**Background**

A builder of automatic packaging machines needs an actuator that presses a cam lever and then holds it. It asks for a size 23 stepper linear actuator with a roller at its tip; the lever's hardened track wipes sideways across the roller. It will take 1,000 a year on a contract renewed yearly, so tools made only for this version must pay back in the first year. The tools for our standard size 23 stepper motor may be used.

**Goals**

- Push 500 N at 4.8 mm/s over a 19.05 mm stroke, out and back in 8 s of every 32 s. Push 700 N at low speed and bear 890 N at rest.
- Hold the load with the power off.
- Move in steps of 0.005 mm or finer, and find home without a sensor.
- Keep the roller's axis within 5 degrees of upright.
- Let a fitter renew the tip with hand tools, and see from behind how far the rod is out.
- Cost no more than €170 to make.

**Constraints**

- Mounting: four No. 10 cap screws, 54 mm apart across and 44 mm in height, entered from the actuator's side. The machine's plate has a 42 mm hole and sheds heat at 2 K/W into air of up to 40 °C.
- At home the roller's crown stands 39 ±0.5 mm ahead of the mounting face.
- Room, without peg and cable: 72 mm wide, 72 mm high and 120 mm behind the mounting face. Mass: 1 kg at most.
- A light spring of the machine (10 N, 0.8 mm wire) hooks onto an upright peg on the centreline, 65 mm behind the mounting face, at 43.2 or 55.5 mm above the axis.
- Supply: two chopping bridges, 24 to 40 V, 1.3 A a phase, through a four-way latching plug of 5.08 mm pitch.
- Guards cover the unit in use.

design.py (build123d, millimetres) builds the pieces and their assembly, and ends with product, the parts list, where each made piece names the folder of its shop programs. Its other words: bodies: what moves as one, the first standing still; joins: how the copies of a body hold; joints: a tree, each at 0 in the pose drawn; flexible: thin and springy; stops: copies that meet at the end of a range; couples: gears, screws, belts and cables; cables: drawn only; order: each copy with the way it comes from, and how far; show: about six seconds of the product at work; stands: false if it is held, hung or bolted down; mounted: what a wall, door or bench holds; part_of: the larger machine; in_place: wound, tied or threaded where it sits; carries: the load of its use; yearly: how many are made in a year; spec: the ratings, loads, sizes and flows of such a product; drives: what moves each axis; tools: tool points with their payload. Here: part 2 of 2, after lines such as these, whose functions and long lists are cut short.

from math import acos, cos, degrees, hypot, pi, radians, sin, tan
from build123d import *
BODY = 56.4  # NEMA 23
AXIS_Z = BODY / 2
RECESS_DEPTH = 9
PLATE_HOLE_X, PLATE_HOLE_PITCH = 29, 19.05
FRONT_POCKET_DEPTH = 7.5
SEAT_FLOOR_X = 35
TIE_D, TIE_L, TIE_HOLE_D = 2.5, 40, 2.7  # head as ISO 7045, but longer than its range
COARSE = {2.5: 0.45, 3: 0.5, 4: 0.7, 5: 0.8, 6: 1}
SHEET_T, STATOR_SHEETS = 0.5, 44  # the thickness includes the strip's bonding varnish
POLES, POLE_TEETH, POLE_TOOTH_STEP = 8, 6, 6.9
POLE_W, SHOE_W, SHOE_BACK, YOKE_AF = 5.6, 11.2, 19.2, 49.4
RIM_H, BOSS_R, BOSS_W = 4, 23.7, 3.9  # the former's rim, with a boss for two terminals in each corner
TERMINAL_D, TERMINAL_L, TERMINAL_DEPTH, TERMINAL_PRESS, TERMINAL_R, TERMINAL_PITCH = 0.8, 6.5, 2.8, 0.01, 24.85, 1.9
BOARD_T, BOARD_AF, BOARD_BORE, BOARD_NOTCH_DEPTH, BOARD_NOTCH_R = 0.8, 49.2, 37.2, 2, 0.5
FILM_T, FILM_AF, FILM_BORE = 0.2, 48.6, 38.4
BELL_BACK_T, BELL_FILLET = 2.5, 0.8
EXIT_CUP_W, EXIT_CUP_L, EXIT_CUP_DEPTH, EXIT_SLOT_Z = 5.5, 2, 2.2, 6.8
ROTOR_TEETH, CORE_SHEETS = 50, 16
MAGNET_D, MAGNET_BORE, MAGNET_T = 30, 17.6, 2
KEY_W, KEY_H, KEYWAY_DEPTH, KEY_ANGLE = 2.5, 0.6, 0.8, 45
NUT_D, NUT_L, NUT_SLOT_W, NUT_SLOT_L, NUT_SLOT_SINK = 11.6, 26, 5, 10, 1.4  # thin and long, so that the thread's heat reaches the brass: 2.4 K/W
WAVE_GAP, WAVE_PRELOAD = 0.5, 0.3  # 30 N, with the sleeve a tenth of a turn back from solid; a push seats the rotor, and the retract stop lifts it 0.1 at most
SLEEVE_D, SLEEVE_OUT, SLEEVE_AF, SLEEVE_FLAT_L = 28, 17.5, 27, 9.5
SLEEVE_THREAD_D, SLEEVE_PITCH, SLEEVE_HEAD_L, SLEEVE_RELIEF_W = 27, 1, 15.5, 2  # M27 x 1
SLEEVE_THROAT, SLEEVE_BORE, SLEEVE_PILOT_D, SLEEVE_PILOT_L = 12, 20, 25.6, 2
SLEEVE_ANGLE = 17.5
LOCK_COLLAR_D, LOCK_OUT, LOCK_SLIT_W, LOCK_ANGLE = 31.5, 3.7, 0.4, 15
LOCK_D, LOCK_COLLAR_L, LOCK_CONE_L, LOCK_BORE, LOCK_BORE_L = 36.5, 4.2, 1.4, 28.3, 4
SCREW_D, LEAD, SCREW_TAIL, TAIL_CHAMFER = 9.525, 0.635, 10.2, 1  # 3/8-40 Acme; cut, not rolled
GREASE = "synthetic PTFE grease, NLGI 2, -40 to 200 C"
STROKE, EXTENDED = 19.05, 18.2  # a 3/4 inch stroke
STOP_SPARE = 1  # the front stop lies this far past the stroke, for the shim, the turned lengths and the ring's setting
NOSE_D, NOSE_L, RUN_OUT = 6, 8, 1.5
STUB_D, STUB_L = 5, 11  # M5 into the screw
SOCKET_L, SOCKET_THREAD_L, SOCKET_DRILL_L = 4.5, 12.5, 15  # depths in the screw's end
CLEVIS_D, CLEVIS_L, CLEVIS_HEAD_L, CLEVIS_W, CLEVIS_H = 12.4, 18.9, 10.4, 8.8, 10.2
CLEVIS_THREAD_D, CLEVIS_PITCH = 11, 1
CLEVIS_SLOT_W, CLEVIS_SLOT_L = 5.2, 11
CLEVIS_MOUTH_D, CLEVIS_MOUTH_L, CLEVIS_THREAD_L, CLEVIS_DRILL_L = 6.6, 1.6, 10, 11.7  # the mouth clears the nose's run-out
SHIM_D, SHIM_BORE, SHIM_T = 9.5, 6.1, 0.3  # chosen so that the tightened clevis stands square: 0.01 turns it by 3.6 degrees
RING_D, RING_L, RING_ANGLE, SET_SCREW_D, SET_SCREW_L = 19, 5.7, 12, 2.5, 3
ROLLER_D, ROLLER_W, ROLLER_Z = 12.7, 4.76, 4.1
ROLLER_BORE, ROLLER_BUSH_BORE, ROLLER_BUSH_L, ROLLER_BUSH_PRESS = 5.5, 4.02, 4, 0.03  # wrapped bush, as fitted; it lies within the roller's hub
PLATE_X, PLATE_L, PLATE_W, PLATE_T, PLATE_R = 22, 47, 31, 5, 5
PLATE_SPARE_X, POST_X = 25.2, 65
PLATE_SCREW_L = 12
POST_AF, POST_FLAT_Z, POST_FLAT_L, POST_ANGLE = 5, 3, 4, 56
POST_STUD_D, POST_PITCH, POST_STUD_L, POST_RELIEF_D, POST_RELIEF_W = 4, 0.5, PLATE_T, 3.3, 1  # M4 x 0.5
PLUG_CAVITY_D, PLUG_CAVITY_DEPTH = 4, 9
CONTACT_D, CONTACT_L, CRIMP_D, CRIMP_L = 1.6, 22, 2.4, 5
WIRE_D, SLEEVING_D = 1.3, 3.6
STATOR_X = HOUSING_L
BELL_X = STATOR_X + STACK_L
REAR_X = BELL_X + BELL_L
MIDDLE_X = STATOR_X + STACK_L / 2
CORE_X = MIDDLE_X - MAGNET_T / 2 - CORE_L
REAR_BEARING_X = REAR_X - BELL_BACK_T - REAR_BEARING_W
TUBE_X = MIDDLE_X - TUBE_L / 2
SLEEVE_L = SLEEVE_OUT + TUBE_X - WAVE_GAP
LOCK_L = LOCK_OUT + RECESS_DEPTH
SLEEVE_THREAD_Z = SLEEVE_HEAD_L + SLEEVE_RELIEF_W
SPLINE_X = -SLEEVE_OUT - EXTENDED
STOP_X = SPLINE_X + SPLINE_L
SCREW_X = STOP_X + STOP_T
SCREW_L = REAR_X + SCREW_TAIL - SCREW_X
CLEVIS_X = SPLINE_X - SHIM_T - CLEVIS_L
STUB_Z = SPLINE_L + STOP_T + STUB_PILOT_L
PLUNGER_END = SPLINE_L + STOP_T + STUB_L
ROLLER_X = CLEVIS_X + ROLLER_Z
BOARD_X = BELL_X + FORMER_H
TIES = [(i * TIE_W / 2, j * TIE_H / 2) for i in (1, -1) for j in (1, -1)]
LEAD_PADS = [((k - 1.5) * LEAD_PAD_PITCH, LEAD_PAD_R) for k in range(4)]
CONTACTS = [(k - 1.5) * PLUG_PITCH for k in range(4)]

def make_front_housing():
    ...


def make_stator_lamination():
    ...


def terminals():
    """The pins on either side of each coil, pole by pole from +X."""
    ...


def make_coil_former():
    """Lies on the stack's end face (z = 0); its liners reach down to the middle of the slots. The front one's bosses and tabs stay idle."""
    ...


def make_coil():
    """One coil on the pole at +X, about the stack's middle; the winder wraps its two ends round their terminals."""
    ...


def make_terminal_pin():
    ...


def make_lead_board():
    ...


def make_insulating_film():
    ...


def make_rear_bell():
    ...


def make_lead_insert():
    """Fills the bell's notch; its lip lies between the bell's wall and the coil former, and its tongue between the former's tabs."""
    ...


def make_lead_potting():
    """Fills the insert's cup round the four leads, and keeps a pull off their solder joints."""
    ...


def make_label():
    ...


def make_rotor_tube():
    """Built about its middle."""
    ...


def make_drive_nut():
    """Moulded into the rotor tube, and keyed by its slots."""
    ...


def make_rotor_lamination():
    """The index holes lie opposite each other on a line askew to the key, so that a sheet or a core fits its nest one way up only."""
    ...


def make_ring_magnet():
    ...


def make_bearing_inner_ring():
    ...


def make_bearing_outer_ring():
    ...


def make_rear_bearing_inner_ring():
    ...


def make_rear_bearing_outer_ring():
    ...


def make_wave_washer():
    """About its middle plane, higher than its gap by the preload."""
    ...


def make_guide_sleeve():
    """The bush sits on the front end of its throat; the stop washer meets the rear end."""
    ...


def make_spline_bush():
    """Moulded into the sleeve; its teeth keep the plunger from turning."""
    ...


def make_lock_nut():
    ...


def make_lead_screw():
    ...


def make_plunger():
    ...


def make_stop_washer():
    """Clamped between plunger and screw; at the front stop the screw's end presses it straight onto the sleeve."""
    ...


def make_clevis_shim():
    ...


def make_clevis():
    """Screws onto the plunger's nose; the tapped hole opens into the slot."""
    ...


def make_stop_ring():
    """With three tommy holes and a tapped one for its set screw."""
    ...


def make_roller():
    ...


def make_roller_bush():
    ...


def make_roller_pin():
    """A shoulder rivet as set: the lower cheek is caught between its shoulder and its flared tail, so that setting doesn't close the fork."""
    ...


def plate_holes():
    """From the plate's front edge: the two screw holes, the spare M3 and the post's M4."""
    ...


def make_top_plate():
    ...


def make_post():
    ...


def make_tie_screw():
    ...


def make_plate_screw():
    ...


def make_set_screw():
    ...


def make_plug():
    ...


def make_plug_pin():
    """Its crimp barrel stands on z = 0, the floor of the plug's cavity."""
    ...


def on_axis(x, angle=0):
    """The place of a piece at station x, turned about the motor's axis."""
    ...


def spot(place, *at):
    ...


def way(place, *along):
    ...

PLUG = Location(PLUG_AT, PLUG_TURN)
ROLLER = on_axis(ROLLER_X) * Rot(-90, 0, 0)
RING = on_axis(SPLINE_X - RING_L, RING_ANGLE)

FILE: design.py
SET_SCREW = RING * Pos(-CLEVIS_THREAD_D / 2 - SET_SCREW_L, 0, RING_L / 2) * Rot(0, -90, 0)

if __name__ == "__main__":
    stator_sheet, rotor_sheet, former, coil, film = make_stator_lamination(), make_rotor_lamination(), make_coil_former(), make_coil(), make_insulating_film()
    terminal_pin, tie_screw, plate_screw, plug_pin = make_terminal_pin(), make_tie_screw(), make_plate_screw(), make_plug_pin()
    assembly = Compound(children=[
        on_axis(0) * make_front_housing(),  # Front housing-1
        *[on_axis(STATOR_X + k * SHEET_T) * stator_sheet for k in range(STATOR_SHEETS)],  # Stator lamination
        on_axis(STATOR_X) * Rot(0, 180, 0) * former,  # Coil former-1
        on_axis(BELL_X) * former,  # Coil former-2
        *[on_axis(BELL_X + RIM_H - TERMINAL_DEPTH) * Pos(*at) * terminal_pin for pair in terminals() for at in pair],  # Terminal pin
        *[on_axis(MIDDLE_X, k * 360 / POLES) * coil for k in range(POLES)],  # Coil
        on_axis(BOARD_X) * make_lead_board(),  # Lead board-1
        on_axis(STATOR_X - FRONT_POCKET_DEPTH) * film,  # Insulating film-1
        on_axis(REAR_X - BELL_BACK_T - FILM_T) * film,  # Insulating film-2
        on_axis(BELL_X) * make_rear_bell(),  # Rear bell-1
        on_axis(BELL_X) * make_lead_insert(),  # Lead insert-1
        on_axis(BELL_X) * make_lead_potting(),  # Lead potting-1
        on_axis(REAR_X) * make_label(),  # Label-1
        *[on_axis(REAR_X) * Pos(x, y) * tie_screw for x, y in TIES],  # Tie screw
        on_axis(MIDDLE_X) * make_rotor_tube(),  # Rotor tube-1
        on_axis(MIDDLE_X) * make_drive_nut(),  # Drive nut-1
        *[on_axis(CORE_X + (k + 0.5) * SHEET_T, KEY_ANGLE) * rotor_sheet for k in range(CORE_SHEETS)],  # Rotor lamination
        *[on_axis(MIDDLE_X + MAGNET_T / 2 + (k + 0.5) * SHEET_T, KEY_ANGLE) * Rot(180, 0, 0) * rotor_sheet for k in range(CORE_SHEETS)],  # Rotor lamination
        on_axis(MIDDLE_X - MAGNET_T / 2) * make_ring_magnet(),  # Ring magnet-1
        on_axis(TUBE_X) * make_bearing_inner_ring(),  # Bearing inner ring-1
        on_axis(TUBE_X) * make_bearing_outer_ring(),  # Bearing outer ring-1
        on_axis(REAR_BEARING_X) * make_rear_bearing_inner_ring(),  # Rear bearing inner ring-1
        on_axis(REAR_BEARING_X) * make_rear_bearing_outer_ring(),  # Rear bearing outer ring-1
        on_axis(TUBE_X - WAVE_GAP / 2) * make_wave_washer(),  # Wave washer-1
        on_axis(-SLEEVE_OUT, SLEEVE_ANGLE) * make_guide_sleeve(),  # Guide sleeve-1
        on_axis(-SLEEVE_OUT, SLEEVE_ANGLE) * make_spline_bush(),  # Spline bush-1
        on_axis(-LOCK_OUT, LOCK_ANGLE) * make_lock_nut(),  # Lock nut-1
        on_axis(SCREW_X) * make_lead_screw(),  # Lead screw-1
        on_axis(SPLINE_X, SLEEVE_ANGLE) * make_plunger(),  # Plunger-1
        on_axis(STOP_X) * make_stop_washer(),  # Stop washer-1
        on_axis(SPLINE_X - SHIM_T) * make_clevis_shim(),  # Clevis shim-1
        on_axis(CLEVIS_X) * make_clevis(),  # Clevis-1
        RING * make_stop_ring(),  # Stop ring-1
        SET_SCREW * make_set_screw(),  # Set screw-1
        ROLLER * make_roller(),  # Roller-1
        ROLLER * Pos(0, 0, -ROLLER_BUSH_L / 2) * make_roller_bush(),  # Roller bush-1
        ROLLER * Pos(0, 0, -CLEVIS_SLOT_W / 2) * make_roller_pin(),  # Roller pin-1
        Location((PLATE_X, 0, BODY)) * make_top_plate(),  # Top plate-1
        *[Location((PLATE_HOLE_X, i * PLATE_HOLE_PITCH / 2, BODY + PLATE_T)) * plate_screw for i in (1, -1)],  # Plate screw
        Location((POST_X, 0, BODY + PLATE_T), (0, 0, POST_ANGLE)) * make_post(),  # Post-1
        PLUG * make_plug(),  # Plug-1
        *[PLUG * Pos(x, 0, -PLUG_CAVITY_DEPTH) * plug_pin for x in CONTACTS],  # Plug pin
    ])


# ---------------------------------------------------------------- product

def copies(name, count):
    return [f"{name}-{k + 1}" for k in range(count)]


def made(name, material, finish, **more):
    return {name: {"folder": name.lower().replace(" ", "_"), "material": material, "finish": finish, **more}}


def thread(male, d, pitch, start, end, at=(0, 0)):
    return {"male": male, "d": d, "pitch": pitch, "from": [*at, start], "to": [*at, end]}


def put(names, source, travel, **more):
    return {"put": names if isinstance(names, list) else [names], "from": source, "travel": travel, **more}


def stack(name, sheets):
    """Sheets that drop from the die onto the pins of a nest, and are baked there under pressure to one block of their nominal length."""
    return {"group": name, "steps": [{"put": sheets[:1]}, *[put(sheet, REAR, 2) for sheet in sheets[1:]]]}


STATOR, CORES, COILS, PINS = copies("Stator lamination", STATOR_SHEETS), copies("Rotor lamination", 2 * CORE_SHEETS), copies("Coil", POLES), copies("Plug pin", 4)
TERMINALS = copies("Terminal pin", 2 * POLES)
FRONT_BEARING, REAR_BEARING = ([f"{name} {part} ring-1" for part in ("inner", "outer")] for name in ("Bearing", "Rear bearing"))
ROTOR_STACK = CORES[:CORE_SHEETS] + ["Ring magnet-1"] + CORES[CORE_SHEETS:]
FRONT, REAR, ABOVE = [-1, 0, 0], [1, 0, 0], [0, 0, 1]
THRUST, PEAK_THRUST, THRUST_LIMIT, MOTOR_TORQUE = 500, 700, 890, 400  # N, and N mm
RUN_AMPS, REST_AMPS, HOMING_AMPS, HOMING_RATE = 1.3, 0.35, 0.35, 200  # A a phase, and steps a second
DUTY, DUTY_PERIOD, AMBIENT, HEAT_SINK = 0.25, 32, 40, 2  # the share of each period (s) in motion, deg C, and K/W from case to air as mounted

# Between the insert and the plug the leads lie two by two in this sleeving; all four follow its centre line
SLEEVING = [(77.5, 0, 59), (80.5, -0.3, 60.3), (85, -1, 61.4), (92, -2.6, 62.8), (99, -4.7, 63.3), (106, -8.2, 62.4), (114, -15.6, 58.8), (121, -24.3, 55.4), (126.5, -30.8, 51)]


def lead(k, finish):
    """Lead k, from its pad on the board through the insert and the sleeving to its pin in the plug."""
    pad, across = LEAD_PADS[k], (k - 1.5) * WIRE_D
    return {"d": WIRE_D, "finish": finish, "through": [
        ["frame", [BOARD_X + BOARD_T + WIRE_D / 2, pad[0], AXIS_Z + pad[1]], ABOVE],
        *[["frame", [BELL_X + EXIT_SLOT_Z, across, z], ABOVE] for z in (AXIS_Z + YOKE_AF / 2, BODY - 1)],
        *[["frame", [x, y, z]] for x, y, z in SLEEVING],
        ["frame", spot(PLUG, CONTACTS[k], 0, CRIMP_L - PLUG_CAVITY_DEPTH), way(PLUG, 0, 0, -1)]]}


product = {
    "name": "Size 23 captive stepper linear actuator with roller tip",
    "yearly": 1000,
    "pieces": {
        **made("Front housing", "aluminium 6061-T6", "#1b2228 paint", threads=[thread(False, SLEEVE_THREAD_D, SLEEVE_PITCH, RECESS_DEPTH, SEAT_FLOOR_X)]),
        **made("Stator lamination", "electrical steel M400-50A", "#1b2228 paint"),
        **made("Coil former", "PA6-GF30", "white plastic"),
        **made("Lead board", "FR4", "green"),
        **made("Insulating film", "PET", "clear"),
        **made("Rear bell", "aluminium A380", "#1b2228 paint"),
        **made("Lead insert", "PA6", "#efe8cf plastic"),
        **made("Label", "PET", "#24282b plastic"),
        **made("Rotor tube", "brass C360", "brass"),
        **made("Drive nut", "PPS-GF40", "dark grey plastic", lubricant=GREASE, threads=[thread(False, SCREW_D, LEAD, -NUT_L / 2, NUT_L / 2)]),
        **made("Rotor lamination", "electrical steel M400-50A", "steel"),
        **made("Guide sleeve", "aluminium 6061-T6", "black anodised", threads=[thread(True, SLEEVE_THREAD_D, SLEEVE_PITCH, SLEEVE_THREAD_Z, SLEEVE_L - SLEEVE_PILOT_L)]),
        **made("Spline bush", "acetal (POM)", "white plastic", lubricant=GREASE),
        **made("Lock nut", "aluminium 6061-T6", "black anodised", threads=[thread(False, SLEEVE_THREAD_D, SLEEVE_PITCH, LOCK_BORE_L, LOCK_L)]),
        **made("Lead screw", "stainless steel 303", "stainless steel", lubricant=GREASE,
               threads=[thread(True, SCREW_D, LEAD, 0, SCREW_L), thread(False, STUB_D, COARSE[STUB_D], SOCKET_L, SOCKET_THREAD_L)]),
        **made("Plunger", "stainless steel 303", "stainless steel", lubricant=GREASE,
               threads=[thread(True, NOSE_D, COARSE[NOSE_D], -NOSE_L, -RUN_OUT), thread(True, STUB_D, COARSE[STUB_D], PLUNGER_END, STUB_Z + RUN_OUT)]),
        **made("Clevis", "stainless steel 303", "stainless steel",
               threads=[thread(True, CLEVIS_THREAD_D, CLEVIS_PITCH, CLEVIS_L, CLEVIS_SLOT_L), thread(False, NOSE_D, COARSE[NOSE_D], CLEVIS_L - CLEVIS_MOUTH_L, CLEVIS_SLOT_L)]),
        **made("Stop ring", "aluminium 6061-T6", "black anodised", threads=[thread(False, CLEVIS_THREAD_D, CLEVIS_PITCH, 0, RING_L)]),
        **made("Roller", "stainless steel 420", "stainless steel"),
        **made("Roller pin", "stainless steel 304", "stainless steel", set=True),
        **made("Top plate", "aluminium 6061-T6", "black anodised", threads=[thread(False, POST_STUD_D, POST_PITCH, 0, PLATE_T, plate_holes()[2])]),
        **made("Post", "stainless steel 303", "stainless steel", threads=[thread(True, POST_STUD_D, POST_PITCH, -POST_STUD_L, -POST_RELIEF_W)]),
        "Coil": {"bought": "stepper motor winding, 1.3 A: 66 turns of enamelled copper wire 0.335, class B, 0.96 ohm", "material": "copper", "finish": "copper", "grams": 3.9},
        "Terminal pin": {"bought": f"barbed bobbin terminal pin {TERMINAL_D} x {TERMINAL_L}, tinned brass, 5 A", "material": "brass", "finish": "tin", "grams": 0.03},
        "Lead potting": {"bought": "thixotropic epoxy potting resin", "material": "resin", "finish": "#efe8cf plastic", "grams": 0.01},
        "Ring magnet": {"bought": "NdFeB N35SH ring magnet 30 x 17.6 x 2, axially oriented, supplied unmagnetised", "material": "NdFeB", "finish": "nickel", "grams": 7},
        "Bearing inner ring": {"bought": "angular contact ball bearing 7902C-2RZ, 15 x 28 x 7", "material": "bearing steel 100Cr6", "finish": "steel", "grams": 5.5},
        "Bearing outer ring": {"bought": "angular contact ball bearing 7902C-2RZ, 15 x 28 x 7", "material": "bearing steel 100Cr6", "finish": "steel", "grams": 11},
        "Rear bearing inner ring": {"bought": "angular contact ball bearing 7002C-2RZ, 15 x 32 x 9", "material": "bearing steel 100Cr6", "finish": "steel", "grams": 9},
        "Rear bearing outer ring": {"bought": "angular contact ball bearing 7002C-2RZ, 15 x 32 x 9", "material": "bearing steel 100Cr6", "finish": "steel", "grams": 21},
        "Wave washer": {"bought": "wave spring washer 27.6 x 22 x 0.4, 0.8 high when free, for a 28 mm bearing", "material": "spring steel", "finish": "blackened steel", "grams": 0.7, "flexible": True},
        "Stop washer": {"bought": "large washer ISO 7093-1, 6.4 x 18 x 1.6, 300 HV", "material": "steel", "finish": "zinc steel", "grams": 2.8},
        "Clevis shim": {"bought": f"precision shim ring {SHIM_BORE} x {SHIM_D} x {SHIM_T}, from a set of 0.05 to 0.55", "material": "stainless steel 304", "finish": "stainless steel", "grams": 0.1},
        # 31 MPa on the bush at the rated thrust, 56 at the limit, 90 in a stall
        "Roller bush": {"bought": "wrapped plain bearing bush ISO 3547, 4 x 5.5 x 4, PTFE-lined, self-lubricating, 140 MPa", "material": "phosphor bronze", "finish": "bronze", "grams": 0.3},
        "Tie screw": {"bought": f"extra-long pan head screw M{TIE_D}x{TIE_L}, cross recess, yellow zinc", "material": "steel", "finish": "brass", "grams": 1.5,
                      "threads": [thread(True, TIE_D, COARSE[TIE_D], 0, -TIE_L)]},
        "Plate screw": {"bought": f"ISO4762 M4x{PLATE_SCREW_L}", "finish": "blackened steel"},
        "Set screw": {"bought": f"ISO4026 M{SET_SCREW_D}x{SET_SCREW_L}", "finish": "blackened steel"},
        "Plug": {"bought": "SMS 4-way latching plug, 5.08 pitch, 5 A", "material": "PA6", "finish": "black plastic", "grams": 4},
        "Plug pin": {"bought": "size 16 crimp pin contact, 5 A", "material": "brass", "finish": "gold", "grams": 0.4},
    },
    "bodies": {
        "frame": ["Front housing-1"],
        "rotor": ["Rotor tube-1", "Drive nut-1", *ROTOR_STACK, FRONT_BEARING[0], REAR_BEARING[0]],
        "plunger": ["Lead screw-1", "Plunger-1", "Stop washer-1", "Clevis shim-1", "Clevis-1", "Stop ring-1", "Set screw-1", "Roller pin-1"],
        "roller": ["Roller-1", "Roller bush-1"],
    },
    "joins": [
        *[[a, b, "glue"] for a, b in zip(STATOR, STATOR[1:])],
        *[[a, b, "glue"] for a, b in zip(ROTOR_STACK, ROTOR_STACK[1:])],
        *[[sheet, "Rotor tube-1", "glue"] for sheet in ROTOR_STACK],
        # each coil is needle-wound round both formers
        *[[coil, former, "tie"] for coil in COILS for former in copies("Coil former", 2)],
        *[[pin, "Coil former-2", "press"] for pin in TERMINALS],
        *[[pin, other, "solder"] for k, pin in enumerate(TERMINALS) for other in (COILS[k // 2], "Lead board-1")],
        *[[bearing[0], "Rotor tube-1", "press"] for bearing in (FRONT_BEARING, REAR_BEARING)],
        # the pins latch in their cavities by spring lances
        *[[pin, "Plug-1", "press"] for pin in PINS],
        ["Insulating film-1", "Front housing-1", "glue"], ["Insulating film-2", "Rear bell-1", "glue"], ["Label-1", "Rear bell-1", "glue"],
        ["Lead potting-1", "Lead insert-1", "glue"],
        ["Drive nut-1", "Rotor tube-1", "overmould"], ["Spline bush-1", "Guide sleeve-1", "overmould"],
        ["Roller bush-1", "Roller-1", "press"], ["Roller pin-1", "Clevis-1", "stake"],
        # The lock nut holds the sleeve. Sleeve, stub, nose, tie screws, plate screws, set screw and post also take threadlocker
    ],
    "joints": [
        {"name": "stroke", "type": "slide", "on": "frame", "moves": "plunger", "at": [-SLEEVE_OUT, 0, AXIS_Z], "axis": FRONT, "range": [-EXTENDED, STROKE + STOP_SPARE - EXTENDED]},
        {"name": "rotor", "type": "hinge", "on": "frame", "moves": "rotor", "at": [MIDDLE_X, 0, AXIS_Z], "axis": REAR},
        {"name": "roller", "type": "hinge", "on": "plunger", "moves": "roller", "at": [ROLLER_X, 0, AXIS_Z], "axis": way(ROLLER, 0, 0, 1)},
    ],
    "stops": [{"joint": "stroke", "at": -EXTENDED, "between": ["Stop ring-1", "Guide sleeve-1"]},
              {"joint": "stroke", "at": STROKE + STOP_SPARE - EXTENDED, "between": ["Stop washer-1", "Guide sleeve-1"]}],
    "couples": [{"follows": "rotor", "drive": "stroke", "ratio": 360 / LEAD, "between": ["Drive nut-1", "Lead screw-1"]}],
    # The ratings are for pushing, which is all that a roller can do. The motor gives 400 N mm at 1,500 steps a second on 40 V, and 550 at low speed.
    # Thread and spline are greased, friction 0.1 at most: the screw is 17% efficient, and with spline and bearings 500 N take 310 N mm, 700 N take 435.
    # At the rating the nut runs at a PV of 0.33 MPa m/s and loses 11 W, the warm winding 16 W, and iron and bearings 4 W.
    # The rating holds for intermittent duty, S3 25%: out and back in 8 s, then 24 s at the resting current, while the screw holds the load by itself.
    # The flange is bolted to a heat sink as good as 150 x 150 x 6 aluminium. In air of 40 C the mean 9 W then leave case and spline bush at 58 C,
    # the winding at 65 C and the thread at 68 C, or 84 C at the end of a move. Without pauses the unit pushes 200 N at half current, with the thread at 78 C.
    # Homing on the retract stop, without load and at its low current and rate, pulls 240 to 470 N. A stall at full current, with fresh grease, gives 1440 N, which both bearings bear.
    "drives": [{"joint": "stroke", "by": ["Coil-1", "Ring magnet-1"], "rated": THRUST, "peak": PEAK_THRUST, "speed": 4.8}],

    # The payload is the rated thrust, which acts along the axis; the host guides the load, and none hangs on the roller
    "tools": [{"on": "Roller-1", "at": [ROLLER_X - ROLLER_D / 2, 0, AXIS_Z], "payload_kg": round(THRUST / 9.81)}],
    # Supply: the host's two chopping H-bridges, 24 to 40 V, set to 1.3 A a phase in motion and 0.35 A at rest and for homing; a phase is four coils in series, 3.85 ohm, 5 V.
    # Phase A: bridge 1, plug pins 1 and 2, the red leads, the lead board, coils 1, 3, 5 and 7.
    # Phase B: bridge 2, plug pins 3 and 4, the green leads, the lead board, coils 2, 4, 6 and 8.
    # Each coil ends on two terminal pins under the board; coils 3, 4, 7 and 8 are wound the other way round.
    # Pins bear 5 A and the 26 AWG leads 2.2 A. No brake, encoder or sensor: the screw locks itself, and the host's stop button cuts the bridges' supply.
    "cables": [
        {"d": SLEEVING_D, "finish": "black rubber", "through": [["frame", list(at)] for at in SLEEVING]},
        lead(0, "#d8405a plastic"), lead(1, "#d8405a plastic"), lead(2, "#2f8f5a plastic"), lead(3, "#2f8f5a plastic"),
    ],
    "order": [
        stack("stator core", STATOR), stack("front core", CORES[:CORE_SHEETS]), stack("rear core", CORES[CORE_SHEETS:]),
        {"group": "stator", "steps": [
            {"put": ["@stator core"]}, put("Coil former-1", FRONT, 13), put("Coil former-2", REAR, 13), put(TERMINALS, REAR, 5),
            {"put": COILS, "in_place": "wound"}, put("Lead board-1", REAR, 5), put("Lead insert-1", REAR, 12)]},
        {"group": "rotor", "steps": [
            {"put": ["Rotor tube-1"]}, put("Drive nut-1", REAR, 28), put("@front core", REAR, 32), put("Ring magnet-1", REAR, 24),
            put("@rear core", REAR, 22, then="cure; grind both cores in one pass, with the rotor running on its journals, to 0.01 run-out; wash"),
            put(FRONT_BEARING, FRONT, 10), put(REAR_BEARING, REAR, 12)]},
        {"group": "bell", "steps": [{"put": ["Rear bell-1"]}, put("Insulating film-2", FRONT, 12)]},
        {"group": "screw", "steps": [{"put": ["Plunger-1"]}, put("Stop washer-1", REAR, 14), put("Lead screw-1", REAR, 13, then="tighten to 2.5 N m, with high-strength threadlocker")]},
        {"group": "sleeve", "steps": [{"put": ["Guide sleeve-1"]}, put("Spline bush-1", FRONT, 12), put("Lock nut-1", REAR, 42)]},
        {"group": "roller", "steps": [{"put": ["Roller-1"]}, put("Roller bush-1", way(ROLLER, 0, 0, 1), 6)]},
        {"group": "tip", "steps": [
            {"put": ["Clevis-1"]}, put("@roller", FRONT, 12), put("Roller pin-1", way(ROLLER, 0, 0, 1), 14),
            put("Stop ring-1", REAR, 8), put("Set screw-1", way(SET_SCREW, 0, 0, 1), 6)]},
        {"group": "plate", "steps": [{"put": ["Top plate-1"]}, put("Post-1", ABOVE, 6)]},
        {"put": ["Front housing-1"]}, put("Insulating film-1", REAR, 10), put("Wave washer-1", REAR, 13),
        put("@stator", REAR, 10), put("@rotor", REAR, 40), put("@bell", REAR, 12),
        put(copies("Tie screw", 4), REAR, 42, then="tighten crosswise; only now magnetise the rotor, and check that it turns freely"),
        # the leads are potted once the bell holds their insert
        {"put": ["Lead potting-1"], "in_place": "poured"},
        put("@screw", FRONT, 92, lubricant=GREASE), put("@sleeve", FRONT, 82, lubricant=GREASE),
        # The sleeve is set by its flats, and once its threadlocker holds it the lock nut is tightened with a socket. Only then is the tip screwed on,
        # against the shim that brings the clevis's flats parallel to the flange's top, while a soft collet holds the spline. It comes off again with a slim 9 mm spanner.
        put("Clevis shim-1", FRONT, 9), put("@tip", FRONT, 9, then="tighten to 3 N m, with medium-strength threadlocker"),
        put("@plate", ABOVE, 5), put(copies("Plate screw", 2), ABOVE, 14), put("Label-1", REAR, 13),
        put("Plug-1", ABOVE, 10),
        # At home the ring presses on the sleeve and the screw holds the rod, so the crown is measured there, but the ring is turned with the rod run out
        # and the supply cut, at 1 mm a turn. A second run home checks it.
        put(PINS, way(PLUG, 0, 0, 1), 33, then="run the rod home; turn the stop ring until the roller's crown stands 39 ahead of the flange, and tighten its set screw"),
    ],
    "show": [{"move": {"stroke": -EXTENDED}, "seconds": 3.9, "steady": True}, {"move": {"stroke": STROKE - EXTENDED, "roller": 180}, "seconds": 4, "steady": True}],
    "carries": [{"on": ["Roller-1"], "newtons": THRUST_LIMIT, "way": REAR}],
    "spec": {
        "grams": 830,
        "volts": 5, "watts": 16,  # in motion, with the winding warm; 13 when cold
        "duty": {"in_motion": DUTY, "period_s": DUTY_PERIOD, "ambient_c": AMBIENT, "heat_sink_k_per_w": HEAT_SINK, "amps": RUN_AMPS, "amps_at_rest": REST_AMPS},
        "homing": {"amps": HOMING_AMPS, "steps_per_s": HOMING_RATE},
        "loads": [{"on": "Roller-1", "newtons": THRUST_LIMIT, "way": REAR, "at": [ROLLER_X - ROLLER_D / 2, 0, AXIS_Z]}],
        "work": [{"drive": "rotor", "by": "motor", "out": "stroke", "travel": STROKE, "newtons": THRUST, "rated": MOTOR_TORQUE}],
    },
    "stands": False,
    "mounted": ["Front housing-1"],
    "part_of": "automatic machine",  # whose guards cover the tail and the closing gap between ring and sleeve
}
